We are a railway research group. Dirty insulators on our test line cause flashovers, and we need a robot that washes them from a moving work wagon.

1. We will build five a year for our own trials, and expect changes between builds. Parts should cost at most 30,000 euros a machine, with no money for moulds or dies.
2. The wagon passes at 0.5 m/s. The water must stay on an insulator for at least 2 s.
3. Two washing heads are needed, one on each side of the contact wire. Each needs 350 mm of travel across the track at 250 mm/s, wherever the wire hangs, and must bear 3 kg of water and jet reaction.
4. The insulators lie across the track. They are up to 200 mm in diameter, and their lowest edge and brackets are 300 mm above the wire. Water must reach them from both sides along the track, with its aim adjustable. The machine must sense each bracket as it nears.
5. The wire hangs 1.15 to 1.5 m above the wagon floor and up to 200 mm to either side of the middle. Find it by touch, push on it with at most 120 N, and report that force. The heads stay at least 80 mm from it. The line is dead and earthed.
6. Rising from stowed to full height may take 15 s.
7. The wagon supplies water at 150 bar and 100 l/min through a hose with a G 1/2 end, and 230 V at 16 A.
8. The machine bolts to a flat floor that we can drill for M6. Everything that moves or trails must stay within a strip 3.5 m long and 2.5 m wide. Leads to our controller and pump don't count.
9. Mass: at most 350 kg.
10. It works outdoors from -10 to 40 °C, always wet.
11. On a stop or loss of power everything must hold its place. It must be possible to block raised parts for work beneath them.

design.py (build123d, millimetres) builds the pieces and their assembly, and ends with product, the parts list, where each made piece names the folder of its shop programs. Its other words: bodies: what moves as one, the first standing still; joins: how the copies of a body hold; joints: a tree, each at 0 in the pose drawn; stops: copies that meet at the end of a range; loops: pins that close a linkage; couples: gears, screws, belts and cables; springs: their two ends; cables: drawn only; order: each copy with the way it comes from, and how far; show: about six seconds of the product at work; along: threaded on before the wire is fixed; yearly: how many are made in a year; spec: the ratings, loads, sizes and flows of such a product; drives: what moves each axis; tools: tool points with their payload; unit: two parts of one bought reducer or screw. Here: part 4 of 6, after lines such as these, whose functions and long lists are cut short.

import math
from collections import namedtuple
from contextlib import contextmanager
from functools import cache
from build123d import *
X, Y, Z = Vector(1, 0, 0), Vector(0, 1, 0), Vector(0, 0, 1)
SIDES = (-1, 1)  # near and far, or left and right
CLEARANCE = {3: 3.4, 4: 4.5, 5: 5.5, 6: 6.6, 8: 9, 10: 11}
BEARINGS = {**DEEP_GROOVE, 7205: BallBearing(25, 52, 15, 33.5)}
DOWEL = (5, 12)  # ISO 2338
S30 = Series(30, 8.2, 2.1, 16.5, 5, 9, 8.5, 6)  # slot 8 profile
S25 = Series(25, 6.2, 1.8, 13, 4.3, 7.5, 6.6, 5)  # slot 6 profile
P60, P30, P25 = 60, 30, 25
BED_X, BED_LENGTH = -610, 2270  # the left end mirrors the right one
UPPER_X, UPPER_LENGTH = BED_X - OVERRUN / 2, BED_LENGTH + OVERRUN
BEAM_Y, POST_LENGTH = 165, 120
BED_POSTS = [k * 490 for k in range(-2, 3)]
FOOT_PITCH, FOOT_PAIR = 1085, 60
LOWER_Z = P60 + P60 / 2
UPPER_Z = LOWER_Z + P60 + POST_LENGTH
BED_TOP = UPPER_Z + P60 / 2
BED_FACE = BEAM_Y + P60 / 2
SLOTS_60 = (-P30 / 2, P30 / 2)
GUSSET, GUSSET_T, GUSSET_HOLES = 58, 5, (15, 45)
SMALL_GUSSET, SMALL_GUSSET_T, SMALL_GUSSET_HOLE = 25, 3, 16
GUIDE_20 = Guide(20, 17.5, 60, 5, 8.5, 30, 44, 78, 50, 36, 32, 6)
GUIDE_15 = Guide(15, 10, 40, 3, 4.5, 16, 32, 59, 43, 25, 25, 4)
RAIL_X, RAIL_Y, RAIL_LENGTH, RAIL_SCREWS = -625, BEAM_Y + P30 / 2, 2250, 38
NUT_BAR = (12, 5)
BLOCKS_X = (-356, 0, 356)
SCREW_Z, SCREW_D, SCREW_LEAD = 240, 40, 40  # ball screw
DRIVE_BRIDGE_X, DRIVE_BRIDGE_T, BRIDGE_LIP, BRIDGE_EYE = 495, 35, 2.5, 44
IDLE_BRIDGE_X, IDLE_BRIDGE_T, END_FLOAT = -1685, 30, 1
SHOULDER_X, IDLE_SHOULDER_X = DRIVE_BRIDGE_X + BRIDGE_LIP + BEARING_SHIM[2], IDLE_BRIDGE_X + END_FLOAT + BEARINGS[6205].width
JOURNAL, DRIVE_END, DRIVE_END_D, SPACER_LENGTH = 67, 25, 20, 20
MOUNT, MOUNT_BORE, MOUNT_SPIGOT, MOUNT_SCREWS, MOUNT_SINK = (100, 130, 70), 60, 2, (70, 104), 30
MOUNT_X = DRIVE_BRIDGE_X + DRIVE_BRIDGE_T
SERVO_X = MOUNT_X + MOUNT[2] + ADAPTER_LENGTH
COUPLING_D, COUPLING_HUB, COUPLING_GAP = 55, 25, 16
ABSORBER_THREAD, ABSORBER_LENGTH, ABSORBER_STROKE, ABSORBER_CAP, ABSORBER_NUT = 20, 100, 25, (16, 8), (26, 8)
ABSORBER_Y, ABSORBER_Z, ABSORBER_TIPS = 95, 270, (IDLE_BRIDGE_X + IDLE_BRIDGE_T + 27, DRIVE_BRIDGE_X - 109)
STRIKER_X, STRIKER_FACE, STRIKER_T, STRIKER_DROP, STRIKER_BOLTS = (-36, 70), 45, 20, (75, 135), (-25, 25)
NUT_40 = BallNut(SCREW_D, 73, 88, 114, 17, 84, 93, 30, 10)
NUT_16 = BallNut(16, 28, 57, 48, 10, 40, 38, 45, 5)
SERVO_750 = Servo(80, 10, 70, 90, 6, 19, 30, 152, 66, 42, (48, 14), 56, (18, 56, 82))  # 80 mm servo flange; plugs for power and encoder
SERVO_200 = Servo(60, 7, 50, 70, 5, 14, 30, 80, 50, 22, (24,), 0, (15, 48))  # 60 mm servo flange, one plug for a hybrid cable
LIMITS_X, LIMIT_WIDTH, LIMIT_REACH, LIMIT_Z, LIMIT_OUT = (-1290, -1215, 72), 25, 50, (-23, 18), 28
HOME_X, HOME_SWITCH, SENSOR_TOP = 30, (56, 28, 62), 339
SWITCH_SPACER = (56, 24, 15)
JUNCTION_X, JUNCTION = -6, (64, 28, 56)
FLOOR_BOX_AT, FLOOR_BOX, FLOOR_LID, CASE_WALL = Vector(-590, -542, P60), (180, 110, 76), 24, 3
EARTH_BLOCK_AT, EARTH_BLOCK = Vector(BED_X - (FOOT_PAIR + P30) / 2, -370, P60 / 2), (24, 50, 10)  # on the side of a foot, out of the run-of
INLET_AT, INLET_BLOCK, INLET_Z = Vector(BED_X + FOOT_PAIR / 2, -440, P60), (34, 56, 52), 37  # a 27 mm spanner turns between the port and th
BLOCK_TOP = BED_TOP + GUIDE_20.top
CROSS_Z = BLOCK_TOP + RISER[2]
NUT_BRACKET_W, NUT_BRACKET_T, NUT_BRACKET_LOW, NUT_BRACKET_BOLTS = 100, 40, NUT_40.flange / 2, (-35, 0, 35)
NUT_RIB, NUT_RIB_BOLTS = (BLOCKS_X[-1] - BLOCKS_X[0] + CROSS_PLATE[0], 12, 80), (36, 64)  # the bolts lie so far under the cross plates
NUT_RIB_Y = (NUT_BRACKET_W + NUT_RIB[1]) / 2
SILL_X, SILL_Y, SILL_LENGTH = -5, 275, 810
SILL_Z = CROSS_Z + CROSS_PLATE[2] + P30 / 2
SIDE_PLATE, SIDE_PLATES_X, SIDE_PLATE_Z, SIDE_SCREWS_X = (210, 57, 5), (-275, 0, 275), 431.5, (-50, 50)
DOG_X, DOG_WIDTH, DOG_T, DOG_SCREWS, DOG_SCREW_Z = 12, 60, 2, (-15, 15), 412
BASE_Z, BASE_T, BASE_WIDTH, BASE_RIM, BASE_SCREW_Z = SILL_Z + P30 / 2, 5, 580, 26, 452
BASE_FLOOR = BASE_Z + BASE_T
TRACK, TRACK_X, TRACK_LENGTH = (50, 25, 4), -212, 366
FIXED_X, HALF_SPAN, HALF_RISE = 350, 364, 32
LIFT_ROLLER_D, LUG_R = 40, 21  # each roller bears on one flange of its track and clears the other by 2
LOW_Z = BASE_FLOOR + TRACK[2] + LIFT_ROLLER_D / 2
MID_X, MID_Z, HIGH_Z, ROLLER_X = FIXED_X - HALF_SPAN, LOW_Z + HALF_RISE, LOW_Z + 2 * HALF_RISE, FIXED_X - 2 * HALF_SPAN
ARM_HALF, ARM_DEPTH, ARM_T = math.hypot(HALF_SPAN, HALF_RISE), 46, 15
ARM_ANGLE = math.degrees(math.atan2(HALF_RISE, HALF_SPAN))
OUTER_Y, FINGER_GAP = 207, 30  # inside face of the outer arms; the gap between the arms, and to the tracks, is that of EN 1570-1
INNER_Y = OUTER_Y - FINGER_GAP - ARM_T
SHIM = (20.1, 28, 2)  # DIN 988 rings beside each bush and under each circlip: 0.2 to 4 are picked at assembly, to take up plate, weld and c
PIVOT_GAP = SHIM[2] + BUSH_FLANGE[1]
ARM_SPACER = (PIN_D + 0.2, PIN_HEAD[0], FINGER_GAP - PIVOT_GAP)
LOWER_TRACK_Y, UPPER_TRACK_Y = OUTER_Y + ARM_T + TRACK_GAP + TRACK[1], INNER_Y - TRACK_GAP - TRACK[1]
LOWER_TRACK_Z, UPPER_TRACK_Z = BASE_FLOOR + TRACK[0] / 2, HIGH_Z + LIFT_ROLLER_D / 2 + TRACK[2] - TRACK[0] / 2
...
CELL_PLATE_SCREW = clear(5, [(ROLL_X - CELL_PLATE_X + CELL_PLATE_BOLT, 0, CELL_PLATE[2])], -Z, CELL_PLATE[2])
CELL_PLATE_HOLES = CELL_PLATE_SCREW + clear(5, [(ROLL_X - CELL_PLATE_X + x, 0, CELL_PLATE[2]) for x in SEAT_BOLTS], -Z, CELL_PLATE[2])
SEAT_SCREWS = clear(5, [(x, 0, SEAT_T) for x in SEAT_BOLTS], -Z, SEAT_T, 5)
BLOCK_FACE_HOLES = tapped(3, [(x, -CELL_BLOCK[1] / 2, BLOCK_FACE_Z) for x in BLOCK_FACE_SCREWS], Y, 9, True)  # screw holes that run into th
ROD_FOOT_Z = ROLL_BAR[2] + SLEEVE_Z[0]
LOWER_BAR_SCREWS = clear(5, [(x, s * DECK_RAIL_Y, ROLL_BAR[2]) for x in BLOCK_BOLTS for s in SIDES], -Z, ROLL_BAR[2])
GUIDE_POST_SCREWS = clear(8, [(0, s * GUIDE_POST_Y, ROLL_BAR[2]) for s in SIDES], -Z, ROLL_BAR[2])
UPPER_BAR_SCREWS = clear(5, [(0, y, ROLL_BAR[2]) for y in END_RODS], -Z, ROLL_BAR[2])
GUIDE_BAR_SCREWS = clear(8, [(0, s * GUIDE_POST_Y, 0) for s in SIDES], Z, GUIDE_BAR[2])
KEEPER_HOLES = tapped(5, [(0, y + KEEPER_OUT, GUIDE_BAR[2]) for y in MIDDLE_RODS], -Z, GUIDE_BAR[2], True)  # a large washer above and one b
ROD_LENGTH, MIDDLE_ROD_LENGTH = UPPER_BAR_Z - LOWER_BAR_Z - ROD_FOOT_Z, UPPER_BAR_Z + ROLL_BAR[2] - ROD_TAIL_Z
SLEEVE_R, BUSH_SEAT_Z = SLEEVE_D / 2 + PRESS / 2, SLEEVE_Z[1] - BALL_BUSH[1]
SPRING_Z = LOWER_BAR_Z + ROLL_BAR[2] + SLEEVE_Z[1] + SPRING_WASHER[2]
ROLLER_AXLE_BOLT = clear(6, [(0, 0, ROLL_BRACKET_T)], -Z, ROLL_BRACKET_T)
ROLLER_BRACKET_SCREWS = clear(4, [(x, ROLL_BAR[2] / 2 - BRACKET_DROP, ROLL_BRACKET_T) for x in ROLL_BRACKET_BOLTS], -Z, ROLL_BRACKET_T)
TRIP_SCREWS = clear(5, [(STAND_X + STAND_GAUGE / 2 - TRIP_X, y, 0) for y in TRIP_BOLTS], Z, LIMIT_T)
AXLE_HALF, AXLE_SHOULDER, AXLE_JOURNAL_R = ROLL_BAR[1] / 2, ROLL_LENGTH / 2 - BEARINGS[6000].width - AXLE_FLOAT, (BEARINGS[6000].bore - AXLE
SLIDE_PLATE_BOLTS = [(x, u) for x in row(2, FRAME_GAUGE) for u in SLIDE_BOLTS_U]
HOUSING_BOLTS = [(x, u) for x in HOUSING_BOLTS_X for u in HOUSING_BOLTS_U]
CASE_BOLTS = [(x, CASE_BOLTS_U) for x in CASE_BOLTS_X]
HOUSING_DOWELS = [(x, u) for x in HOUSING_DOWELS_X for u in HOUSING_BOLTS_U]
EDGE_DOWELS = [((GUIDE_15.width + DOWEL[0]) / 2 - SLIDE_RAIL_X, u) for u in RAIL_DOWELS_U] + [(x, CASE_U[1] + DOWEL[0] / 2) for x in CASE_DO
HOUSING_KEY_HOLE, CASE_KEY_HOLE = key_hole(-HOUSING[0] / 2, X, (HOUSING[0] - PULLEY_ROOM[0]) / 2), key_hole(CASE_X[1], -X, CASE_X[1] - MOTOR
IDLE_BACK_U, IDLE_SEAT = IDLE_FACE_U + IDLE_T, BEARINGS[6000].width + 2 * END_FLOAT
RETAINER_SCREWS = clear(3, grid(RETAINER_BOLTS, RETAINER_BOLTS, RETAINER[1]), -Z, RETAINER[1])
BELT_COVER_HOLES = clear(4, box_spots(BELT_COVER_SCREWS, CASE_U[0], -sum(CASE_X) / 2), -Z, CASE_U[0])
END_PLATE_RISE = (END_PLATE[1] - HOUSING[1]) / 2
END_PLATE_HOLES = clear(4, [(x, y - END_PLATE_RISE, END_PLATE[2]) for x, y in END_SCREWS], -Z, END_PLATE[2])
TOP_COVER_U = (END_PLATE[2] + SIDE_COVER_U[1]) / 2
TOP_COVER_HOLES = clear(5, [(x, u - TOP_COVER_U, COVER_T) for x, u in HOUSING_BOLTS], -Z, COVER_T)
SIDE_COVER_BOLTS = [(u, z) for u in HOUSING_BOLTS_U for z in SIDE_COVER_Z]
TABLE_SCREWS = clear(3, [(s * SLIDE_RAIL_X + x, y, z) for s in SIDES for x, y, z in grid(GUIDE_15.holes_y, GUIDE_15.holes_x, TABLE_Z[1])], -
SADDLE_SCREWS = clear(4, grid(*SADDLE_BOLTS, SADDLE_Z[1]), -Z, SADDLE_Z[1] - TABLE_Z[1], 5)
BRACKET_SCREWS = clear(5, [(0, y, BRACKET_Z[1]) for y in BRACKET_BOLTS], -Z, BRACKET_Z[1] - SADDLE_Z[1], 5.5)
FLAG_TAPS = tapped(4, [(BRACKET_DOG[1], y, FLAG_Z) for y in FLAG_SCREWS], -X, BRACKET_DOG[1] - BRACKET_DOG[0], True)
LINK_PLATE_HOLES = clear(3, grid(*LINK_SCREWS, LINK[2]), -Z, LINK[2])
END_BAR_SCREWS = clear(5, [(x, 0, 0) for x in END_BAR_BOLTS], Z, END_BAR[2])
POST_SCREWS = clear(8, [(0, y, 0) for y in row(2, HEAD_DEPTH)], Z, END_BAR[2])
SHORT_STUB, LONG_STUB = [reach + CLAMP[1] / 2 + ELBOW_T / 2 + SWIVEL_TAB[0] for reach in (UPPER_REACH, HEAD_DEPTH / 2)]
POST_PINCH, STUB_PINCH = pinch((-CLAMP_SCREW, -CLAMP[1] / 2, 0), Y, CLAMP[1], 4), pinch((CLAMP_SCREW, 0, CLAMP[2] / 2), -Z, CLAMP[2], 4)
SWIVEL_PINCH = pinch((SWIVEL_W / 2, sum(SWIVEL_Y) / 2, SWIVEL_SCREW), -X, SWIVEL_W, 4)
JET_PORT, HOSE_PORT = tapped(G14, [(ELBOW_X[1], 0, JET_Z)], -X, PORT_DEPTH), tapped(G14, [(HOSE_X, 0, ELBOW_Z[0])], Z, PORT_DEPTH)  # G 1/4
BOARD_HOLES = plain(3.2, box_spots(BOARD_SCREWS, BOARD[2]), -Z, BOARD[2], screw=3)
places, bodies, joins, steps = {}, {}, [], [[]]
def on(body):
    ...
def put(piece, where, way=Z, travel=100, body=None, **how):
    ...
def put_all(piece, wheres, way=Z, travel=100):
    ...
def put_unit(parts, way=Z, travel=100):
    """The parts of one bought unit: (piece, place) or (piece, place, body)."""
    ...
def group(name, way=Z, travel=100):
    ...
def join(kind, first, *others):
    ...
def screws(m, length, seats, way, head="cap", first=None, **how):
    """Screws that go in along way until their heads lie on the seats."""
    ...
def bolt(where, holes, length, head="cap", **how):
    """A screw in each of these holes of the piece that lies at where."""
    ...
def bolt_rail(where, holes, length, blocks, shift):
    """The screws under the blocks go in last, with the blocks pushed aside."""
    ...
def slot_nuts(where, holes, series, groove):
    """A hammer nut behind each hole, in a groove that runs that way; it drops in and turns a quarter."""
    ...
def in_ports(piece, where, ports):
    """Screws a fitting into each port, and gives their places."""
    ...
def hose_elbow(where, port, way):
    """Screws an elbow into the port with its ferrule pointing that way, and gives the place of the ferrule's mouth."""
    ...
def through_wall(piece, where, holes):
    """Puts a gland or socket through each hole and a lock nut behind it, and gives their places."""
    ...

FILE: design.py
def screwed_on(piece, where, length=6, first=None):
    """A lug or clip under its one screw."""
    put(piece, where, heading(where, Z), 15)
    screws(5, length, [point(where, 0, 0, TAB_T)], -heading(where, Z), "button", first)
    return where


def clamp_places(at):
    return [place(at - Y * s * CLAMP_WIDTH / 2, X, Y * s) for s in SIDES]


def fit_clamp(piece, clamp, at, length):
    """The lower half, the upper half, and two screws through both."""
    for where in clamp_places(at):
        put(piece, where)
    bolt(where, clamp_holes(clamp), length)


def bearing(number, where, inner_body, outer_body, way, travel):
    return put_unit([(f"Bearing {number} inner ring", where, inner_body), (f"Bearing {number} outer ring", where, outer_body)], way, travel)


# All screws, set screws and lock nuts go in with medium thread locker.
# Bearing journals (k5) and wrapped bushes are sold with their interference and drawn at the nominal size

# ---------------------------------------------------------------- bed
FEET_X = [BED_X + k * FOOT_PITCH + s * FOOT_PAIR / 2 for k in (-1, 0, 1) for s in SIDES]
for k in (1, 3):
    with group(f"floor frame {k // 2 + 1}"):
        put("Spine", place(((FEET_X[k] + FEET_X[k + 1]) / 2, 0, P60 / 2)))
        for x, s in ((FEET_X[k], -1), (FEET_X[k + 1], 1)):
            foot = place((x, 0, P60 / 2), Y * -s)
            put("Foot", foot, X * s)
            bolt(foot, along(FOOT.holes, -Y), 40)
put_all("Foot", [place((x, 0, P60 / 2), Y) for x in (FEET_X[0], FEET_X[-1])])
for s, name in zip(SIDES, ("Near", "Far")):
    lower, upper = place((BED_X, s * BEAM_Y, LOWER_Z), X * -s), place((UPPER_X, s * BEAM_Y, UPPER_Z))
    with group(f"{name.lower()} side frame"):
        put("Lower beam", lower)
        put_all("Bed post", [place((BED_X + x, s * BEAM_Y, (LOWER_Z + UPPER_Z) / 2), Z, X) for x in BED_POSTS])
        bolt(lower, LOWER_BEAM.holes, 70)
        put(f"{name} beam", upper)
        bolt(upper, along(beam(s).holes, -Z), 70)
    for x in FEET_X:
        for out in SIDES:
            holes = gusset_holes(GUSSET_T, GUSSET_HOLES if out == s else GUSSET_HOLES[1:])
            bracket = place((x, s * BEAM_Y + out * P60 / 2, P60), X * out)
            slot_nuts(bracket, along(holes, -Z), S30, Y)
            slot_nuts(bracket, along(holes, -Y), S30, X)
            put("Corner bracket", bracket, (Y * out + Z).normalized(), 30)
            bolt(bracket, holes, 12, "button")


def bridge_place(x):
    return place((x, 0, SCREW_Z), Y, X)


def bolt_bridge(x):
    for s in SIDES:
        bolt(place((UPPER_X, s * BEAM_Y, UPPER_Z)), [h for h in along(beam(s).holes, Y * -s) if abs(h.at.X + UPPER_X - x) < P60], 70)


# The far rail is set to the near one with a dial gauge. The bridges, and the nut bracket with its ribs, float on their screws until the carriage has been run up to each end; then they are tightened.
put("Drive bridge", bridge_place(DRIVE_BRIDGE_X))
bolt_bridge(DRIVE_BRIDGE_X)
nut_place = place((NUT_BRACKET_T / 2, 0, SCREW_Z), Z, -X)
with group("bed ball screw", [-X * 100, Z * 150]):
    bed_screw, bed_nut = put_unit([("Bed screw", place((SHOULDER_X, 0, SCREW_Z), Z, -X), "bed screw"), ("Bed screw nut", nut_place, "carriage")])
    on("carriage")
    put("Nut bracket", bridge_place(-NUT_BRACKET_T / 2), -X, -IDLE_SHOULDER_X + 60)
    bolt(nut_place, ball_nut_holes(NUT_40), 35)
    for s in SIDES:  # flush with the bracket's top
        nut_rib = place((0, s * NUT_RIB_Y, CROSS_Z - NUT_RIB[2] / 2), X * -s)
        put("Nut rib", nut_rib, Y * s, 20)
        bolt(nut_rib, NUT_RIB_SCREWS, 30)
on("bed")
put("Bearing shim", bridge_place(DRIVE_BRIDGE_X + BRIDGE_LIP), X, 110)
for k in (0, 1):  # the screw's fixed end: a matched angular contact pair, back to back, preloaded by the lock nut
    inner, _ = bearing(7205, bridge_place(SHOULDER_X + k * BEARINGS[7205].width), "bed screw", "bed", X, 110)
    join("press", inner, bed_screw)
bearing_cover = place((IDLE_BRIDGE_X, 0, SCREW_Z), -Y, -X)
put("Idle bridge", bearing_cover * Pos(0, 0, -IDLE_BRIDGE_T), -X)
bolt_bridge(IDLE_BRIDGE_X)
inner, _ = bearing(6205, bridge_place(IDLE_BRIDGE_X + END_FLOAT), "bed screw", "bed", -X, 40)
join("press", inner, bed_screw)
put("Bearing cover", bearing_cover, -X, 20)
bolt(bearing_cover, BEARING_COVER_HOLES, 12, "button")
on("bed screw")
put("Bearing spacer", bridge_place(MOUNT_X - MOUNT_SPIGOT), X)
put("Bed lock nut", bridge_place(MOUNT_X - MOUNT_SPIGOT + SPACER_LENGTH), X)
on("bed")
put("Motor mount", bridge_place(MOUNT_X), X)
bolt(bridge_place(MOUNT_X), MOUNT_BOLTS, 55)
put("Motor adapter", bridge_place(MOUNT_X + MOUNT[2]), X)
on("bed screw")
spider_x = COUPLING_X + COUPLING_HUB
put_unit([("Coupling screw hub", place((COUPLING_X, 0, SCREW_Z), Z, X)), ("Coupling spider", place((spider_x, 0, SCREW_Z), Z, X)),
          ("Coupling motor hub", place((spider_x + COUPLING_GAP + COUPLING_HUB, 0, SCREW_Z), Z, -X))], X)
bed_servo = place((SERVO_X, 0, SCREW_Z), -Z, -X)
servo_axis = place((SERVO_X, 0, SCREW_Z), Z, -X)
*bed_motor, bed_output = put_unit([("Bed servo case", bed_servo, "bed"), ("Bed servo rotor", servo_axis, "bed rotor"), ("Bed servo output", servo_axis)], X)
for x, shaft in ((COUPLING_X + COUPLING_HUB / 2, DRIVE_END_D), (spider_x + COUPLING_GAP + COUPLING_HUB / 2, SERVO_750.shaft)):
    put("Set screw M6x12", Pos(x, 0, SCREW_Z + shaft / 2 - 0.5 + 12), Z, 60)
on("bed")
bolt(bed_servo, servo_holes(SERVO_750), 55)
in_ports("Port plug", bridge_place(MOUNT_X), MOUNT_KEY_HOLES[:1])
in_ports("Port plug", bridge_place(MOUNT_X + MOUNT[2]), ADAPTER_KEY_HOLES[:1])
for end, tip, nut_x in zip(SIDES, ABSORBER_TIPS, (IDLE_BRIDGE_X, DRIVE_BRIDGE_X)):
    for y in row(2, 2 * ABSORBER_Y):
        absorber = place((tip + end * (ABSORBER_STROKE + ABSORBER_CAP[1]), y, ABSORBER_Z), z=X * -end)
        put_unit([("Absorber body", absorber), ("Absorber rod", absorber)], -X, 60 if end > 0 else 140)
        put("Absorber nut", place((nut_x, y, ABSORBER_Z), z=-X), -X, 115)

for s in SIDES:
    rail = Pos(RAIL_X, s * RAIL_Y, BED_TOP)
    put("Nut bar", rail * Pos(0, 0, -S30.lip - NUT_BAR[1] / 2), X, UPPER_LENGTH)
    _, *blocks = put_unit([("Bed rail", rail), *[("Bed rail block", Pos(x, s * RAIL_Y, BED_TOP), "carriage") for x in BLOCKS_X]])
    bolt_rail(rail, rail_holes(GUIDE_20, RAIL_SCREWS), 16, blocks, -X * 120)

SENSOR_SLOT_Z = UPPER_Z + SLOTS_60[1]
for x in LIMITS_X:
    bracket = place((x, -BED_FACE, SENSOR_SLOT_Z), X, -Y)
    slot_nuts(bracket, LIMIT_BOLT, S30, X)
    put("Limit bracket", bracket, -Y)
    bolt(bracket, LIMIT_BOLT, 10, "button")
    spot = Pos(x, -BED_FACE - LIMIT_OUT, SENSOR_SLOT_Z + LIMIT_Z[1])
    put("Sensor nut", spot * Pos(0, 0, -LIMIT_T - THIN_NUT_T), -Y, 40)
    put("Limit sensor", Pos(x, -BED_FACE - LIMIT_OUT, SENSOR_TOP), Z, 55)
    put("Sensor nut", spot, Z, 40)
spacer, home_switch = place((HOME_X, -BED_FACE, SENSOR_SLOT_Z), X, -Y), Pos(HOME_X, -BED_FACE - SWITCH_SPACER[2], SENSOR_SLOT_Z)
slot_nuts(spacer, SWITCH_SPACER_HOLES, S30, X)
put("Switch spacer", spacer, -Y)
put("Home switch", home_switch, -Y)
bolt(home_switch, HOME_HOLES, 50)
bed_junction = Pos(JUNCTION_X, -BED_FACE, LOWER_Z)
slot_nuts(bed_junction, JUNCTION_HOLES, S30, X)
put("Bed junction", bed_junction, -Y)
bolt(bed_junction, JUNCTION_HOLES, 35)
junction_plug, = in_ports("Cable plug", bed_junction, JUNCTION_SOCKET)

floor_box = Pos(FLOOR_BOX_AT)
slot_nuts(floor_box, FLOOR_BOX_HOLES, S30, Y)
put("Connection box", floor_box)
put_all("Sealing washer", [floor_box * Pos(h.at) for h in FLOOR_BOX_HOLES])
bolt(floor_box * Pos(0, 0, SEAL_T), FLOOR_BOX_HOLES, 12)
floor_glands = through_wall("Gland M16", floor_box, FLOOR_GLANDS)
pair_gland, earth_gland = through_wall("Gland M12", floor_box, SMALL_GLANDS)
*servo_sockets, mains_socket, control_socket = [through_wall(piece, floor_box, [h])[0] for piece, h in zip(SOCKETS, FLOOR_SOCKETS)]
earth_block = place(EARTH_BLOCK_AT, -Y, -X)
slot_nuts(earth_block, EARTH_BLOCK_BOLTS, S30, Y)
put("Earth block", earth_block, -X, 15)
bolt(earth_block, EARTH_BLOCK_BOLTS, 16, "button")
bed_earth = screwed_on("Earth lug", earth_block * Pos(0, 0, EARTH_BLOCK[2]), 10, Z * 100)
terminal_row = floor_box * Pos(TERMINALS_X, 0, TERMINALS_Z)
put("Terminal row", terminal_row)
bolt(terminal_row, TERMINAL_HOLES, 12)
stop_button = place(point(floor_box, STOP_BUTTON_AT), z=X)
put("Stop button", stop_button, X, 20)
put("Stop button contacts", stop_button * Pos(0, 0, -CASE_WALL), [-X * 11, Z * 80])
put("Connection box lid", floor_box * Pos(0, 0, FLOOR_BOX[2]))
put_all("Connection box latch", [floor_box * Pos(x, -FLOOR_BOX[1] / 2, FLOOR_BOX[2]) for x in LATCHES_X], -Y, 20)
inlet = Pos(INLET_AT)
slot_nuts(inlet, INLET_BOLTS, S30, Y)
put("Inlet block", inlet)
bolt(inlet, INLET_BOLTS, 50)
inlet_end, = in_ports("Feed end", inlet, INLET_PORT)
clamp_arm = Pos(CLAMP_ARM_X, BED_CLAMP_AT.Y, P60)
slot_nuts(clamp_arm, CLAMP_ARM_SCREWS, S30, Y)
put("Clamp arm", clamp_arm)
bolt(clamp_arm, CLAMP_ARM_SCREWS, 16, "button")
fit_clamp("Bed clamp", BED_CLAMP, BED_CLAMP_AT, 45)

# ---------------------------------------------------------------- carriage
on("carriage")
for x in BLOCKS_X:
    for s in SIDES:
        put("Riser", Pos(x, s * RAIL_Y, BLOCK_TOP))
        bolt(Pos(x, s * RAIL_Y, BLOCK_TOP), RISER_SCREWS, 35)
    if x:
        inward = X * -math.copysign(1, x)
        with group(f"{'left' if x < 0 else 'right'} cross plate", Z, 150):
            put_all("Striker", [place(Vector(x, y, CROSS_Z) + Z.cross(inward) * STRIKER_T / 2, inward, inward.cross(Z)) for y in row(2, 2 * ABSORBER_Y)])
            put("Cross plate", Pos(x, 0, CROSS_Z))
            bolt(Pos(x, 0, CROSS_Z), STRIKER_SCREWS, 30)
    else:
        put("Cross plate", Pos(x, 0, CROSS_Z))
    bolt(Pos(x, 0, CROSS_Z), CROSS_BOLTS + (NUT_BRACKET_SCREWS if x == 0 else []), 30)
    bolt(Pos(x, 0, CROSS_Z), RIB_SCREWS, 30)
for s in SIDES:
    put("Sill", Pos(SILL_X, s * SILL_Y, SILL_Z))
    bolt(Pos(SILL_X, s * SILL_Y, SILL_Z), SILL.holes, 35)


# ---------------------------------------------------------------- scissor lift
def upright(x, y, z, t=0):
    """For a flat piece of thickness t that stands in a plane across y, with its middle at y."""
    return place((x, y + t / 2, z), X, -Y)


def bush(at, way, holder):
    """A pivot bush whose flange lies at that point, pressed in from way."""
    join("press", put("Pivot bush", place(at, z=way), way, 20), holder)


def pin(piece, at, way, grip, aside, seat=None):
    """A pin that goes in along way with its head at that point, pressed into the seat if it has one; then its shim and circlip."""
    name = put(piece, place(at, z=way), [-way * (grip + 8), aside])
    if seat:
        join("press", name, seat)
    put("Shim ring", place(Vector(at) + way * (grip - SHIM[2] - 0.2), z=way), [way * 8, aside])
    put("Circlip", place(Vector(at) + way * grip, z=way), [way * 6, aside])


def pivot(at, way, seat, aside, spaced=False):
    """A pin through the arm that seats it, a spacer if it has one, a shim, and a bush."""
    face = Vector(at) + way * ARM_T
    if spaced:
        put("Arm spacer", place(face, z=way), aside.normalized(), aside.length)
    put("Shim ring", place(face + way * ARM_SPACER[2] * spaced, z=way), aside.normalized(), aside.length)
    pin("Long pin" if spaced else "Pivot pin", at, way, LONG_GRIP if spaced else PIVOT_GRIP, aside, seat)

BASE_LUG_Y, DECK_LUG_Y = INNER_Y + ARM_T + PIVOT_GAP, OUTER_Y - PIVOT_GAP  # their faces toward the arms
with group("lift base"):
    base = put("Lift base", Pos(SILL_X, 0, BASE_Z))
    beam_x = RAM_FOOT.X - RAM_BEAM_GAP - RAM_BEAM[1] / 2
    ram_beam = put("Cylinder beam", place((beam_x, 0, BASE_FLOOR + RAM_BEAM[2] / 2), Y))
    join("weld", base, ram_beam)
    ram_lugs = put_all("Cylinder lug", [upright(RAM_FOOT.X, s * (RAM_LUG_Y + RAM_LUG_T / 2), RAM_FOOT.Z, RAM_LUG_T) for s in SIDES])
    join("weld", base, *ram_lugs)
    join("weld", ram_beam, *ram_lugs)
    base_lugs = put_all("Base lug", [upright(FIXED_X, s * (BASE_LUG_Y + ARM_T / 2), LOW_Z, ARM_T) for s in SIDES])
    join("weld", base, *base_lugs)
    join("weld", base, *put_all("Track", [place((TRACK_X, s * LOWER_TRACK_Y, LOWER_TRACK_Z), X, Y * -s) for s in SIDES]))
    join("weld", base, *put_all("Rest post", [place((REST_AT[0], s * REST_AT[1], (BASE_FLOOR + DECK_LOW) / 2), Z, Y) for s in SIDES]))
    for s, holder in zip(SIDES, base_lugs):
        bush((FIXED_X, s * BASE_LUG_Y, LOW_Z), Y * -s, holder)
for s in SIDES:
    for x in SIDE_PLATES_X:
        side_plate = place((SILL_X + x, s * BASE_WIDTH / 2, SIDE_PLATE_Z), X * -s, Y * s)
        slot_nuts(side_plate, side_screws(SILL_Z), S30, X)
        put("Dog plate" if (s, x) == (-1, 0) else "Side plate", side_plate, Y * s)
        bolt(side_plate, SIDE_PLATE_HOLES, 12, "sunk")
dog = place((DOG_X, -BASE_WIDTH / 2 - SIDE_PLATE[2], DOG_SCREW_Z), X, -Y)
put("Switch dog", dog, -Y)
bolt(dog, SWITCH_DOG_HOLES, 6, "button")
wire_eye = Pos(WIRE_SENSOR_AT.X, WIRE_SENSOR_AT.Y, BASE_FLOOR)
put("Wire eye", wire_eye, Z, 15)
hose_clip = screwed_on("Hose clip", Pos(HOSE_CLIP_AT))
for name in put_all("Prop pin", [Pos(PROP_PARKED[0], s * PROP_PARKED[1], BASE_FLOOR) for s in SIDES], Z, 60):
    join("rests", name, base)

TRACK_EXIT = ROLLER_X - TRACK_X + TRACK_LENGTH / 2 + LIFT_ROLLER_D / 2 + 2
rollers = {}
with group("scissors", [-X * TRACK_EXIT, Z * 200]):
    on("inner arms")
    tube_place = arm_place(-ARM_ANGLE) * Pos(TORQUE_TUBE_AT, 0)
    torque_tube = put("Torque tube", tube_place * Rot(0, 90, 0))
    levers = [put("Lift lever", tube_place * Pos(0, 0, -s * (RAM_LUG_Y + RAM_LUG_T / 2) - RAM_LUG_T / 2), Y * s, INNER_Y + 10) for s in SIDES]
    inner_arms = [put("Inner arm", arm_place(-ARM_ANGLE, s * (INNER_Y + ARM_T / 2) + ARM_T / 2), Y * s) for s in SIDES]
    join("weld", torque_tube, *levers, *inner_arms)
    for s, holder in zip(SIDES, inner_arms):
        bush((MID_X, s * (INNER_Y + ARM_T), MID_Z), Y * s, holder)
    on("outer arms")
    with group("outer frame", Z, 150):
        tie_tube = put("Tie tube", arm_place(ARM_ANGLE, OUTER_Y) * Pos(TIE_TUBE_AT, 0))
        outer_arms = [put("Outer arm", arm_place(ARM_ANGLE, s * (OUTER_Y + ARM_T / 2) + ARM_T / 2), Y * s) for s in SIDES]
        join("weld", tie_tube, *outer_arms)
    for s, side, inner_arm, outer_arm in zip(SIDES, ("near", "far"), inner_arms, outer_arms):
        on("outer arms")
        pivot((MID_X, s * (OUTER_Y + ARM_T), MID_Z), Y * -s, outer_arm, Z * 60, True)
        for level, z, y, way, body, seat in (("lower", LOW_Z, OUTER_Y, Y * s, "outer arms", outer_arm), ("upper", HIGH_Z, INNER_Y + ARM_T, Y * -s, "inner arms", inner_arm)):
            on(f"{side} {level} roller")
            face = Vector(ROLLER_X, s * y, z) + way * (ARM_T + FINGER_GAP)
            with group(f"{side} {level} roller", way, 30):
                rollers[side, level] = put("Lift roller", place(face, z=way))
                bush(face, -way, rollers[side, level])
            on(body)
            pivot((ROLLER_X, s * y, z), way, seat, -X * 60, True)
on("inner arms")
for s, seat in zip(SIDES, inner_arms):
    pivot((FIXED_X, s * INNER_Y, LOW_Z), Y * s, seat, X * 70)
RAM_WAY, RAM_OUT = (RAM_HEAD - RAM_FOOT).normalized(), (RAM_HEAD - RAM_FOOT).length - RAM_CLOSED
barrel = place(RAM_FOOT, RAM_WAY, Y.cross(RAM_WAY))
cylinder = put_unit([("Cylinder barrel", barrel, "cylinder barrel"), ("Cylinder rod", barrel * Pos(RAM_OUT, 0, 0), "cylinder rod")], Z, 200)
pin("Cylinder pin", RAM_HEAD - Y * (RAM_LUG_Y + RAM_LUG_T), Y, RAM_GRIP, Z * 60)
on("carriage")
pin("Cylinder pin", RAM_FOOT - Y * (RAM_LUG_Y + RAM_LUG_T), Y, RAM_GRIP, Z * 100)
on("cylinder barrel")
ram_end = hose_elbow(barrel, RAM_HOLES[1], X)

on("deck")
DECK_TUBE_Z = DECK_UNDER - DECK_TUBE[1] / 2
with group("deck", [X * TRACK_EXIT, Z * 200]):  # coated after welding, in two colours
    deck = put("Deck", place((0, 0, DECK_TOP), X, -Z))
    deck_sides = put_all("Deck side", [Pos(0, s * DECK_SIDE_Y, DECK_TUBE_Z) for s in SIDES], -Z)
    deck_ends = put_all("Deck end", [place((s * DECK_END_X, 0, DECK_TUBE_Z), Y) for s in SIDES], -Z)
    deck_lugs = put_all("Deck lug", [place((FIXED_X, s * (DECK_LUG_Y - ARM_T / 2) - ARM_T / 2, HIGH_Z), X, Y) for s in SIDES], -Z, 150)
    join("weld", deck, *deck_sides, *deck_ends, *deck_lugs)
    for s in SIDES:
        web = put("Deck web", upright(0, s * (UPPER_TRACK_Y - WEB_T / 2), DECK_UNDER, WEB_T), -Z, 150)
        join("weld", web, deck, put("Track", place((TRACK_X, s * UPPER_TRACK_Y, UPPER_TRACK_Z), X, Y * s), -Z))
    for s, holder in zip(SIDES, deck_lugs):
        bush((FIXED_X, s * DECK_LUG_Y, HIGH_Z), Y * s, holder)
    wire_sensor = place(WIRE_SENSOR_AT, X, -Z)
    put("Wire sensor", wire_sensor, -Z)
    bolt(wire_sensor, WIRE_SENSOR_HOLES, 8)
    lead_clip = screwed_on("Lead clip", place(LEAD_CLIP_AT, X, -Z), 5)
    deck_earth = screwed_on("Earth lug", place(DECK_EARTH, Y, X))
on("outer arms")
for s, seat in zip(SIDES, outer_arms):
    pivot((FIXED_X, s * (OUTER_Y + ARM_T), HIGH_Z), Y * -s, seat, X * 70)

# ---------------------------------------------------------------- on the deck
on("deck")
shelf = Pos(BOX_X, 0, DECK_TOP)
put("Shelf", shelf)
bolt(shelf, SHELF_SCREWS, 16)
for x in row(2, STAND_GAUGE):
    stiffener = place((STAND_X + x, 0, DECK_TOP + SHELF_T + P25 / 2), Y)
    put("Stiffener", stiffener)
    bolt(stiffener, STIFFENER.holes, 25)
put("Valve block", Pos(VALVES_AT))
bolt(Pos(VALVES_AT), VALVE_HOLES, 55)
valve_ends, (valve_feed,) = in_ports("Hose end", Pos(VALVES_AT), VALVE_OUTLETS), in_ports("Feed end", Pos(VALVES_AT), VALVE_INLET)
manifold_ends, feed_ends = {}, {}


def fit_manifold(key, where, inward, way_in=Z):
    """Three hose ends on the bevel, the feed at the inner end and a plug at the outer one."""
    with group(f"manifold {len(manifold_ends) + 1}", way_in):
        put("Manifold", where)
        manifold_ends[key] = sorted(in_ports("Hose end", where, MANIFOLD_OUTLETS), key=lambda spot: spot.position.Y)
        plugged, fed = sorted(MANIFOLD_ENDS, key=lambda h: point(where, h.at).dot(inward))
        feed_ends[key], = in_ports("Hose end", where, [fed])
        in_ports("Port plug", where, [plugged])
    bolt(where, MANIFOLD_SCREWS, 40)


for s in SIDES:
    fit_manifold((s, 1), place((RIGHT_MANIFOLD[0], s * RIGHT_MANIFOLD[1], DECK_TOP), -X), Y * -s)


def post_place(x, y, z0, z1):
    return place((x, y, (z0 + z1) / 2), Z, Y)


for s, side in zip(SIDES, ("near", "far")):
    deck_rail, stand_rail = Pos(DECK_RAIL_X, s * DECK_RAIL_Y, DECK_TOP + P25 / 2), place((STAND_X, s * DECK_RAIL_Y, STAND_TOP - P25 / 2), X * -s)
    if s > 0:
        runners = put_all("Stand runner", [place((STAND_X + x, 0, STAND_TOP - P25 / 2), Y) for x in row(2, STAND_GAUGE)])
    with group(f"{side} deck rail"):
        put("Deck rail", deck_rail)
        put_all("Deck post", [post_place(x, s * DECK_RAIL_Y, DECK_RAIL_TOP, FRAME_TOP - P25) for x in GAUGE_X])
        put_all("Stand post", [post_place(x, s * DECK_RAIL_Y, DECK_RAIL_TOP, STAND_TOP - P25) for x in STAND_POSTS])
        bolt(deck_rail, along(DECK_RAIL.holes, Z), 30)
        put("Stand rail", stand_rail)
        bolt(stand_rail, along(STAND_RAIL.holes, -Z), 30)
    bolt(deck_rail, DECK_RAIL_BOLT_HOLES, 25)
for s in SIDES:
    bolt(place((STAND_X, s * DECK_RAIL_Y, STAND_TOP - P25 / 2), X * -s), along(STAND_RAIL.holes, Y), 30)

white_box = Pos(WHITE_BOX_AT)
slot_nuts(white_box, WHITE_EARS, S25, X)
with group("junction box", -Y):
    put("Junction box", white_box)
    white_glands = through_wall("Gland M12", white_box, WHITE_GLANDS)
    board = white_box * Pos(0, BOARD_Y, BOARD_Z)
    put("Interface board", board)
    bolt(board, BOARD_HOLES, 8)
    put("Junction box lid", white_box * Pos(0, 0, WHITE_BOX[2]))
    bolt(white_box * Pos(0, 0, WHITE_BOX[2]), WHITE_LID_HOLES, 12, "button")
bolt(white_box, WHITE_EARS, 10)
slot_nuts(clamp_places(DECK_CLAMP_AT)[1], [h._replace(depth=2 * h.depth) for h in clamp_holes(DECK_CLAMP)], S25, X)
fit_clamp("Cable clamp", DECK_CLAMP, DECK_CLAMP_AT, 40)
box_lead_clips = [screwed_on("Bundle clip", place((x, -DECK[1] / 2, z), X * up, -Y)) for x, z, up in BOX_LEAD_CLIPS]

put_all("Skid", [place((BOX_X + s * SKID_X, 0, BOX_FLOOR_Z - SKID[1] / 2), Y) for s in SIDES])
box_floor, box_shell = Pos(BOX_X, 0, BOX_FLOOR_Z), place((BOX_X - BOX[0] / 2, 0, BOX_Z), Y, X)
with group("power pack box", Z, 250):
    floor = put("Box floor", box_floor)
    shell, box_side = put("Box shell", box_shell), put("Box side", box_shell * Pos(0, 0, BOX[0] - BOX_T), X)
    join("weld", floor, shell, box_side)
    join("weld", shell, box_side)
    for wall, z, way in ((shell, BOX_T, X), (box_side, BOX[0] - BOX_T, -X)):
        join("weld", wall, *put_all("Weld nut", [place(point(box_shell, y, LID_SCREW_Z, z), z=way) for y in LID_SCREWS_Y], way, 10))
    box_rim = put("Box rim", Pos(BOX_X, 0, BOX_Z + BOX[2] - BOX_T))
    join("weld", box_rim, shell, box_side)
    sockets = put_all("Handle socket", [Pos(BOX_X + x, s * HANDLE_Y, BOX_Z) for s in SIDES for x in row(2, HANDLE_WIDTH)])
    join("weld", floor, *sockets)
    for k, s in enumerate(SIDES):
        join("weld", put("Handle", Pos(BOX_X, s * HANDLE_Y, BOX_Z), Z, 30), *sockets[2 * k:2 * k + 2])
    put("Grommet", box_floor * Pos(*OIL_HOLE), Z, 20)
    box_glands, (valve_gland,) = through_wall("Gland M16", box_shell, BOX_GLAND_HOLES), through_wall("Gland M16", box_floor, VALVE_GLAND_HOLE)
    trip_gland, = through_wall("Gland M12", box_shell, TRIP_GLAND_HOLE)
    in_ports("Drain plug", box_floor, BOX_DRAIN_HOLE)
    inner_earth = screwed_on("Earth lug", place(point(box_floor, *BOX_EARTHS[0], BOX_FLOOR_T), Y))
    outer_earth = screwed_on("Earth lug", place(point(box_floor, *BOX_EARTHS[1]), Y, -Z))
    pack, contactor = Pos(BOX_X + PACK_X, 0, BOX_Z), Pos(BOX_X + CONTACTOR_AT[0], CONTACTOR_AT[1], BOX_Z)
    put("Power pack", pack, Z, 200)
    bolt(pack, PACK_HOLES, 12)
    put("Contactor", contactor, Z, 200)
    bolt(contactor, CONTACTOR_HOLES, 10)
    pack_end = hose_elbow(pack, PACK_OUTLET[0], -Y)
    join("glue", put("Lid gasket", Pos(BOX_X, 0, BOX_Z + BOX[2])), box_rim)
    box_lid = place((BOX_X, 0, BOX_Z + BOX[2] + LID_RISE + BOX_T), X, -Z)
    put("Box lid", box_lid)
    bolt(box_lid, BOX_LID_HOLES, 8, "button")
bolt(box_floor, FLOOR_BOLTS, 35)

# ---------------------------------------------------------------- contact roller
for s in SIDES:
    cell_plate, seat, cell = [Pos(x, s * DECK_RAIL_Y, z) for x, z in ((CELL_PLATE_X, STAND_TOP), (ROLL_X, SEAT_Z), (ROLL_X, CELL_Z))]
    slot_nuts(cell_plate, CELL_PLATE_HOLES, S25, X)
    put("Cell plate", cell_plate)
    bolt(cell_plate, CELL_PLATE_SCREW, 14)
    put("Cell seat", seat)
    bolt(seat, SEAT_SCREWS, 16)
    put("Load cell", cell)
    bolt(cell, CELL_FIXED, 40)
    cell_block = place(point(cell, 0, 0, CELL[2]), X * -s)
    put("Cell block", cell_block)
    screws(3, 5, [point(cell_block, h.at) for h in BLOCK_FACE_HOLES], Y * -s, "button")
trip_bracket, roller_switch = place((TRIP_X, TRIP_Y, STAND_TOP + LIMIT_T), X, -Z), place((ROLL_X + ROD_D / 2 + TRIP_GAP, TRIP_Y, TRIP_Z), z=-X)
slot_nuts(trip_bracket, TRIP_SCREWS, S25, Y)
with group("roller switch"):
    put("Trip bracket", trip_bracket)
    put("Roller switch", roller_switch, -X, 55)
    for x, way in ((TRIP_X, -X), (TRIP_X + LIMIT_T, X)):
        put("Sensor nut", place((x, TRIP_Y, TRIP_Z), Y, way), way, 35)
bolt(trip_bracket, TRIP_SCREWS, 8, "button")
guide_bar, lower_bar, upper_bar = [Pos(ROLL_X, 0, z) for z in (GUIDE_BAR_Z, LOWER_BAR_Z, UPPER_BAR_Z)]


def washered(spots, way, head="button"):
    """A large washer on each spot, under a screw that goes in along way."""
    washers = put_all("Stop washer", [place(spot, z=-way) for spot in spots], -way, 10)
    return washers, screws(5, 10, [spot - way * STOP_WASHER[2] for spot in spots], way, head)


with group("roller guide", Z, 150):
    join("press", put("Lower bar", lower_bar), *put_all("Bush sleeve", [lower_bar * Pos(0, y, ROLL_BAR[2]) for y in ROLL_RODS], Z, 25))
    for piece, rods in (("Ball bushing", MIDDLE_RODS), ("Rod bush", END_RODS)):
        put_all(piece, [lower_bar * Pos(0, y, ROLL_BAR[2] + BUSH_SEAT_Z) for y in rods], Z, 30)
    put_all("Guide post", [guide_bar * Pos(0, s * GUIDE_POST_Y, GUIDE_BAR[2]) for s in SIDES], -Z)
    bolt(lower_bar, GUIDE_POST_SCREWS, 20, "button")
    with group("guide bar", -Z):
        put("Guide bar", guide_bar)
        washered([point(guide_bar, h.at + h.way * h.depth) for h in KEEPER_HOLES], Z)
        put_all("Ball bushing", [guide_bar * Pos(0, y) for y in MIDDLE_RODS], Z, 30)
        washered([point(guide_bar, h.at) for h in KEEPER_HOLES], -Z)
    bolt(guide_bar, GUIDE_BAR_SCREWS, 40)  # tightened with setting rods through the bushings
    on("roller carrier")
    put_all("End rod", [upper_bar * Pos(0, y) for y in END_RODS])
    stop_washers, stop_screws = washered([point(lower_bar, 0, y, ROD_FOOT_Z) for y in END_RODS], Z, "cap")
on("deck")
bolt(lower_bar, LOWER_BAR_SCREWS, 65)
put_all("Spring washer", [Pos(ROLL_X, y, SPRING_Z - SPRING_WASHER[2]) for y in ROLL_RODS])
roller_springs = put_all("Roller spring", [Pos(ROLL_X, y, SPRING_Z) for y in ROLL_RODS])
on("roller carrier")
put_all("Spring cup", [upper_bar * Pos(0, y) for y in ROLL_RODS])
with group("upper bar", Z, MIDDLE_ROD_LENGTH + 10):
    rod_tops = [point(upper_bar, 0, y, ROLL_BAR[2]) for y in MIDDLE_RODS]
    join("press", put("Upper bar", upper_bar), *put_all("Middle rod", [Pos(top) for top in rod_tops], -Z, 20))
    washered(rod_tops, -Z)
bolt(upper_bar, UPPER_BAR_SCREWS, 16, "button")

with group("roller"):
    put("Roller axle", place((ROLL_X, 0, ROLL_Z), X, Y))
    roller_ends = [place((ROLL_X, s * ROLL_LENGTH / 2, ROLL_Z), X, Y * s) for s in SIDES]
    rings = [bearing(6000, end * Pos(0, 0, -BEARINGS[6000].width), "roller carrier", "roller", Y * s, 20) for s, end in zip(SIDES, roller_ends)]
    tube = put("Roller tube", roller_ends[0] * Pos(0, 0, -ROLL_LENGTH), Y, ROLL_LENGTH + 20, "roller")
    for s, end, (_, outer) in zip(SIDES, roller_ends, rings):
        join("press", put("Roller cap", end, Y * s, 30, "roller"), tube, outer)
        put("Roller bracket", place((ROLL_X, s * AXLE_HALF, ROLL_Z), X * -s, Y * s), Y * s)
        bolt(places["Roller bracket"][-1], ROLLER_AXLE_BOLT, 16, "button")
for where in places["Roller bracket"]:
    bolt(where, ROLLER_BRACKET_SCREWS, 12, "button")

# ---------------------------------------------------------------- slide frame and masts
on("deck")
LOW_RAIL_Z, TOP_RAIL_Z, END_Y = FRAME_LOW + P25 / 2, FRAME_TOP - P25 / 2, FRAME_END - P25 / 2
long_rails = [place((x, 0, TOP_RAIL_Z), Y) for x in GAUGE_X]
left_manifolds = {s: Pos(HEAD_X + LEFT_MANIFOLD[0], s * LEFT_MANIFOLD[1], FRAME_LOW) for s in SIDES}
with group("slide frame", Z, 200):
    put_all("Long rail", long_rails)
    for s, side in zip(SIDES, ("near", "far")):
        tray = Pos(HEAD_X, s * LEFT_MANIFOLD[1], FRAME_LOW - TRAY[2])
        short_rails = [place((x, s * SHORT_RAIL_Y, LOW_RAIL_Z), Y * s) for x in GAUGE_X]
        put_all("Frame post", [post_place(x, s * y, FRAME_LOW, FRAME_TOP) for x in GAUGE_X for y in FRAME_POSTS_Y], -Z)
        for where in long_rails:
            bolt(where, [h for h in LONG_RAIL.holes if h.sink and s * h.at.X > DECK_RAIL_Y], 30)
        put_all("Short rail", short_rails, -Z)
        for where in short_rails:
            bolt(where, along(SHORT_RAIL.holes, Z), 30)
        slot_nuts(tray, TRAY_BOLTS, S25, Y)
        put("Manifold tray", tray, -Z)
        bolt(tray, TRAY_BOLTS, 10, "button")
        frame_rails = [place((HEAD_X, s * END_Y, z), X * -s * up, Z * up) for z, up in ((TOP_RAIL_Z, 1), (LOW_RAIL_Z, -1))]
        with group(f"{side} end frame", Y * s):
            put_all("Frame post", [post_place(HEAD_X + x, s * END_Y, FRAME_LOW, FRAME_TOP) for x in row(2, FRAME_WIDTH - P25)])
            for where in frame_rails:
                put("Frame rail", where, heading(where, Z))
                bolt(where, along(FRAME_RAIL.holes, -Z), 30)
        for where in frame_rails:
            bolt(where, along(FRAME_RAIL.holes, Y), 30)
for where in long_rails:
    bolt(where, [h for h in LONG_RAIL.holes if abs(h.at.X) == DECK_RAIL_Y], 30)

outriggers = {s: place((OUTRIGGER_X, s * MAST_Y, OUTRIGGER_Z), X, Y * s) for s in SIDES}
whiskers, distributors = {}, {}
for s, side in zip(SIDES, ("near", "far")):
    mast, cap = place((MAST_X, s * MAST_Y, sum(MAST_Z) / 2), Z, X), Pos(MAST_CAP_X, s * MAST_Y, MAST_Z[1] + P25 / 2)
    fit_manifold((s, -1), left_manifolds[s], Y * -s, [Z * 40, -X * 200])
    slot_nuts(outriggers[s], OUTRIGGER_BOLTS, S25, Z)
    with group(f"{side} mast", -X, 300):
        put("Outrigger", outriggers[s])
        put("Mast", mast, -X)
        bolt(mast, along(MAST.holes, Z), 30)
        put("Mast cap", cap)
        bolt(cap, MAST_CAP.holes, 30)
        for out, up, z in ((-1, -1, MAST_Z[1]), (1, -1, OUTRIGGER_Z - P25 / 2), (1, 1, OUTRIGGER_Z + P25 / 2)):
            bracket, holes = place((MAST_X + out * P25 / 2, s * MAST_Y, z), Y * -out * up, Z * up), gusset_holes(SMALL_GUSSET_T, [SMALL_GUSSET_HOLE])
            slot_nuts(bracket, along(holes, -Z), S25, X)
            slot_nuts(bracket, along(holes, -Y), S25, Z)
            put("Small corner bracket", bracket, (X * out + Z * up).normalized(), 30)
            bolt(bracket, holes, 8, "button")
        slope, corner = (X - Z).normalized(), Vector(MAST_X + P25 / 2, s * MAST_Y, OUTRIGGER_Z + P25 / 2)
        put("Brace", place(corner + (X + Z) * BRACE_RUN / 2, slope, -Y), (X + Z).normalized())
        for end, way, groove in ((corner + Z * BRACE_RUN - slope * P25 / math.sqrt(2), slope, Z), (corner + X * BRACE_RUN + slope * P25 / math.sqrt(2), -slope, X)):
            tab = place(end + way * BRACE_HOLES / 2 - Y * s * P25 / 2, way, Y * -s)
            for hole, run in zip(BRACE_PLATE_HOLES, (groove, slope)):
                slot_nuts(tab, [hole], S25, run)
            put("Brace plate", tab, Y * -s)
            bolt(tab, BRACE_PLATE_HOLES, 8, "button")
        bracket, whiskers[s] = Pos(WHISKER_X, s * MAST_Y, MAST_Z[1] + P25), Pos(WHISKER_X, s * MAST_Y, WHISKER_Z)
        slot_nuts(bracket, WHISKER_BRACKET_HOLES, S25, X)
        put("Whisker bracket", bracket)
        bolt(bracket, WHISKER_BRACKET_HOLES, 8, "button")
        put_unit([("Whisker box", whiskers[s]), ("Whisker rod", whiskers[s] * Pos(-WHISKER_BOX[0] / 2, 0, WHISKER_BOX[2]))], -X)
        screws(4, 8, [point(whiskers[s], h.at + X * WHISKER_T) for h in WHISKER_HOLES], -X)
    bolt(outriggers[s], OUTRIGGER_BOLTS, 22)
    ties = [place((MAST_X, s * MAST_Y, MAST_TIE_Z), -X), *[place((x, s * MAST_Y, OUTRIGGER_Z), Y * s, X) for x in OUTRIGGER_TIES_X]]
    for where, piece in zip(ties, ("Mast", "Outrigger", "Outrigger")):
        join("tie", put("Cable tie", where, None, in_place="tied"), f"{piece}-{len(places[piece])}")
    distributors[s] = Pos(GAUGE_X[1] - P25 / 2, s * DISTRIBUTOR_Y, LOW_RAIL_Z)
    slot_nuts(distributors[s], DISTRIBUTOR_HOLES, S25, Y)
    put("Distributor", distributors[s], [-X * 5, -Z * 60])
    bolt(distributors[s], DISTRIBUTOR_HOLES, 45, first=-Z * 60)
put("Outrigger tie", place((TIE_X, 0, OUTRIGGER_Z), Y))
for s in SIDES:
    bolt(outriggers[s], TIE_BOLT, 30)


# ---------------------------------------------------------------- head slides
def slide_point(s, x, u, z=0):
    return Vector(HEAD_X + x, s * (SLIDE_END - u), SLIDE_Z + z)


def pulley(piece, where, shaft):
    name = put(piece, where, -heading(where, Z), 40)
    put("Set screw M4x5", place(point(where, shaft / 2 - 0.5 + 5, 0, PULLEY_LENGTH - PULLEY_HUB / 2), z=heading(where, X)), heading(where, X), 60)
    return name


slides = {}
for s, side in zip(SIDES, ("near", "far")):
    out, head, screw, rotor = Y * s, f"{side} head", f"{side} screw", f"{side} rotor"
    housing = place(slide_point(s, 0, 0), X, out)  # the far slide's housings lie upside down
    table = place(slide_point(s, 0, HEAD_U), X * -s)
    plate_bolts = plain(CLEARANCE[5], [slide_point(s, x, u, SLIDE_FLOOR - SLIDE_Z) for x, u in SLIDE_PLATE_BOLTS], -Z, SLIDE_PLATE[2], screw=5)
    on("deck")
    slot_nuts(Location(), plate_bolts, S25, Y)
    with group(f"{side} slide"):
        slide_plate = put("Slide plate", place(slide_point(s, 0, 0, (FRAME_TOP if s < 0 else SLIDE_FLOOR) - SLIDE_Z), X, Z * -s))
        for spots, proud in ((HOUSING_DOWELS, DOWEL[1] / 2), (EDGE_DOWELS, DOWEL_PROUD)):
            join("press", slide_plate, *put_all("Dowel pin", [Pos(slide_point(s, x, u, SLIDE_FLOOR + proud - DOWEL[1] - SLIDE_Z)) for x, u in spots], Z, 20))
        for x in row(2, 2 * SLIDE_RAIL_X):
            rail = place(slide_point(s, x, SLIDE_RAIL_U, SLIDE_FLOOR - SLIDE_Z), Y)
            _, *blocks = put_unit([("Slide rail", rail), ("Slide rail block", place(slide_point(s, x, HEAD_U, SLIDE_FLOOR - SLIDE_Z), Y), head)])
            bolt_rail(rail, rail_holes(GUIDE_15, SLIDE_RAIL_SCREWS), 14, blocks, -out * 100)
        with group(f"{side} slide drive"):
            nut = place(slide_point(s, 0, HEAD_U + TABLE[1] / 2), X, out)
            ball_screw_, ball_nut_ = put_unit([("Slide screw", place(slide_point(s, 0, DRIVE_FACE_U), -X, -out), screw), ("Slide screw nut", nut, head)])
            on(head)
            put("Slide table", table, out, 160)
            bolt(nut, ball_nut_holes(NUT_16), 20)
            on("deck")
            with group(f"{side} drive housing", out, 70):
                put("Drive housing", housing)
                for k in (1, 0):
                    inner, _ = bearing(6001, housing * Pos(0, 0, k * BEARINGS[6001].width - DRIVE_FACE_U), screw, "deck", -out, 30)
                    join("press", inner, ball_screw_)
                retainer = place(slide_point(s, 0, DRIVE_FACE_U), X, -out)
                put("Bearing retainer", retainer, -out)
                bolt(retainer, RETAINER_SCREWS, 8, "button")
                buffers = put_all("Slide buffer", [place(slide_point(s, x, DRIVE_FACE_U), z=-out) for x in row(2, 2 * SLIDE_BUFFER_X)], -out, 20)
            with group(f"{side} idle housing", -out, 50):
                put("Idle housing", housing)
                inner, _ = bearing(6000, housing * Pos(0, 0, END_FLOAT - IDLE_BACK_U), screw, "deck", -out, 30)
                join("press", inner, ball_screw_)
                retainer = place(slide_point(s, 0, IDLE_BACK_U), X, -out)
                put("Bearing retainer", retainer, -out)
                bolt(retainer, RETAINER_SCREWS, 8, "button")
                buffers += put_all("Slide buffer", [place(slide_point(s, x, IDLE_FACE_U), z=out) for x in row(2, 2 * SLIDE_BUFFER_X)], out, 20)
            on(screw)
            put("Slide lock nut", housing * Pos(0, 0, 2 * BEARINGS[6001].width - DRIVE_FACE_U), out, 50)
            screw_pulley = pulley("Screw pulley", place(slide_point(s, 0, PULLEY_U), -X, -out), 10)
        on("deck")
        screws(5, 20, [slide_point(s, x, u, FRAME_TOP - SLIDE_Z) for x, u in HOUSING_BOLTS], Z)
        on(head)
        bolt(table, TABLE_SCREWS, 40)
        on("deck")
        put("Belt case", housing)
        case_seats = [slide_point(s, x, u, FRAME_TOP - STOP_WASHER[2] - SLIDE_Z) for x, u in CASE_BOLTS]
        put_all("Stop washer", [Pos(seat) for seat in case_seats], -Z, 10)
        screws(5, 20, case_seats, Z)
        servo = place(slide_point(s, MOTOR_X, CASE_U[1]), -Z, out)
        motor = put_unit([("Slide servo case", servo), ("Slide servo rotor", place(slide_point(s, MOTOR_X, CASE_U[1]), X, out), rotor)], -out, 50)
        bolt(servo, servo_holes(SERVO_200), 16)
        belt = put("Belt", housing * Pos(0, 0, -PULLEY_U - PULLEY_FLANGE - PULLEY_FACE / 2), out, 40)
        on(rotor)
        motor_pulley = pulley("Motor pulley", place(slide_point(s, MOTOR_X, PULLEY_U), X, -out), SERVO_200.shaft)
        on("deck")
        bolt(housing, [HOUSING_KEY_HOLE, CASE_KEY_HOLE], 10, "button")
        for piece, where, holes, length in (("End plate", place(slide_point(s, 0, END_PLATE[2], END_PLATE_RISE), X * -s, out), END_PLATE_HOLES, 12),
                                            ("Belt cover", place(slide_point(s, sum(CASE_X) / 2, CASE_U[0]), X, out), BELT_COVER_HOLES, 8)):
            put(piece, where, out)
            bolt(where, holes, length, "button")
        top_cover = place(slide_point(s, 0, TOP_COVER_U, HOUSING[1] / 2), X * -s)
        put("Top cover", top_cover)
        bolt(top_cover, TOP_COVER_HOLES, 10, "button")
        for x in SIDES:
            put("Side cover", place(slide_point(s, x * (HOUSING[0] + SIDE_COVER_T) / 2 + s * SIDE_COVER_T / 2, 0), -out, X * -s), [X * x * 3, Z * 100])
            screws(4, 8, [slide_point(s, x * (HOUSING[0] / 2 + SIDE_COVER_T), u, z) for u, z in SIDE_COVER_BOLTS], X * -x, "button")
        slide_sensors = [Pos(slide_point(s, HOUSING[0] / 2 + SIDE_COVER_T, u, SLIDE_SENSOR_Z)) for u in SLIDE_SENSORS_U]
        for where in slide_sensors:
            put("Slide sensor", where, X)
            bolt(where, SLIDE_SENSOR_HOLES, 8, first=Z * 100)
    bolt(Location(), plate_bolts, 16)
    slides[s] = dict(screw=ball_screw_, nut=ball_nut_, motor=motor, pulleys=[motor_pulley, screw_pulley], belt=belt, buffers=buffers, servo=servo, sensors=slide_sensors)

# ---------------------------------------------------------------- heads
JETS = [(UPPER_JETS_Z, -1, -UPPER_REACH, JET_TILT), (LOWER_JETS_Z, 0, HEAD_DEPTH / 2, -JET_TILT), (UPPER_JETS_Z, 1, UPPER_REACH, JET_TILT)]  # height, post, reach, tilt down
END_BAR_Z = CROSSBAR_Z - P25 / 2 - END_BAR[2]
jet_ends, jets = {}, []


def fit_jet(s, hand, z, post, reach, tilt, posts):
    """One nozzle on the left (hand = -1) or right post pair of head s."""
    post, reach = (post, reach) if post else (hand, -hand * reach)
    y, way = s * (SLIDE_END - HEAD_U) + post * HEAD_DEPTH / 2, Y * math.copysign(1, reach)
    stub_x = HEAD_X + hand * (HEAD_SPAN / 2 - CLAMP_OFFSET)
    clamp = place((stub_x + hand * CLAMP_OFFSET / 2, y, z), X * -hand)
    swivel = Pos(stub_x, y + reach, z) * Rot(0, -hand * tilt, 0)
    elbow = swivel * Rot(0, 0, 90 + 90 * hand)
    cross_clamp = put("Cross clamp", clamp, Z, HEAD_POST)
    bolt(clamp, POST_PINCH[:1], 16)
    stub = put("Short stub" if abs(reach) == UPPER_REACH else "Long stub", place(Vector(stub_x, y, z) - way * CLAMP[1] / 2, z=way), -way, LONG_STUB + 5)
    bolt(clamp, STUB_PINCH[:1], 16)
    swivel_clamp = put("Swivel clamp", swivel, way, 42)
    bolt(swivel, SWIVEL_PINCH[:1], 16)
    put("Elbow block", elbow, heading(swivel, Z), 30)
    screws(4, 30, [point(swivel, hand * ELBOW_SCREW[0], -ELBOW_T / 2, ELBOW_SCREW[1])], Y, "button")
    join("clamp", cross_clamp, posts[post], stub)
    join("clamp", swivel_clamp, stub)
    jet = place(point(elbow, JET_PORT[0].at), Y, heading(elbow, X))
    put_unit([(f"Nozzle {part}", jet) for part in ("inlet", "housing", "swirler", "rotor", "cover")], heading(jet, Z), 15)
    jets.append(jet)
    return in_ports("Hose end", elbow, HOSE_PORT)[0]

for s, side in zip(SIDES, ("near", "far")):
    on(f"{side} head")
    middle = Pos(slide_point(s, 0, HEAD_U))
    put("Saddle", middle)
    bolt(middle, SADDLE_SCREWS, 40)
    with group(f"{side} head bracket"):
        put("Head bracket", middle)
        put("Sensor flag", place(point(middle, BRACKET_DOG[1], 0, FLAG_Z), Y, X), X, 15)
        screws(4, 8, [point(middle, h.at + X * FLAG[2]) for h in FLAG_TAPS], -X, "button")
    bolt(middle, BRACKET_SCREWS, 20)
    for y in SIDES:
        link = place(point(middle, 0, y * TABLE[1] / 2, LINK_Z), X, Y * y)
        put("Link plate", link, Y * y, 20)
        bolt(link, LINK_PLATE_HOLES, 8, "button")
    put("Head pad", middle * Pos(0, 0, BRACKET_Z[1]))
    crossbar = middle * Pos(0, 0, CROSSBAR_Z - SLIDE_Z)
    with group(f"{side} head"):
        put("Crossbar", crossbar)
        for hand in SIDES:
            end_bar = middle * Pos(hand * HEAD_SPAN / 2, 0, END_BAR_Z - SLIDE_Z)
            slot_nuts(end_bar, END_BAR_SCREWS, S25, X)
            put("End bar", end_bar, -Z)
            bolt(end_bar, END_BAR_SCREWS, 12, "button")
            posts = dict(zip(SIDES, put_all("Head post", [end_bar * Pos(0, y, END_BAR[2]) for y in row(2, HEAD_DEPTH)])))
            bolt(end_bar, POST_SCREWS, 20, "button")
            fitted = {k: fit_jet(s, hand, *JETS[k], posts) for k in (1, 1 - hand, 1 + hand)}
            jet_ends[s, hand] = [fitted[k] for k in sorted(fitted)]
    bolt(crossbar, CROSSBAR.holes, 30)
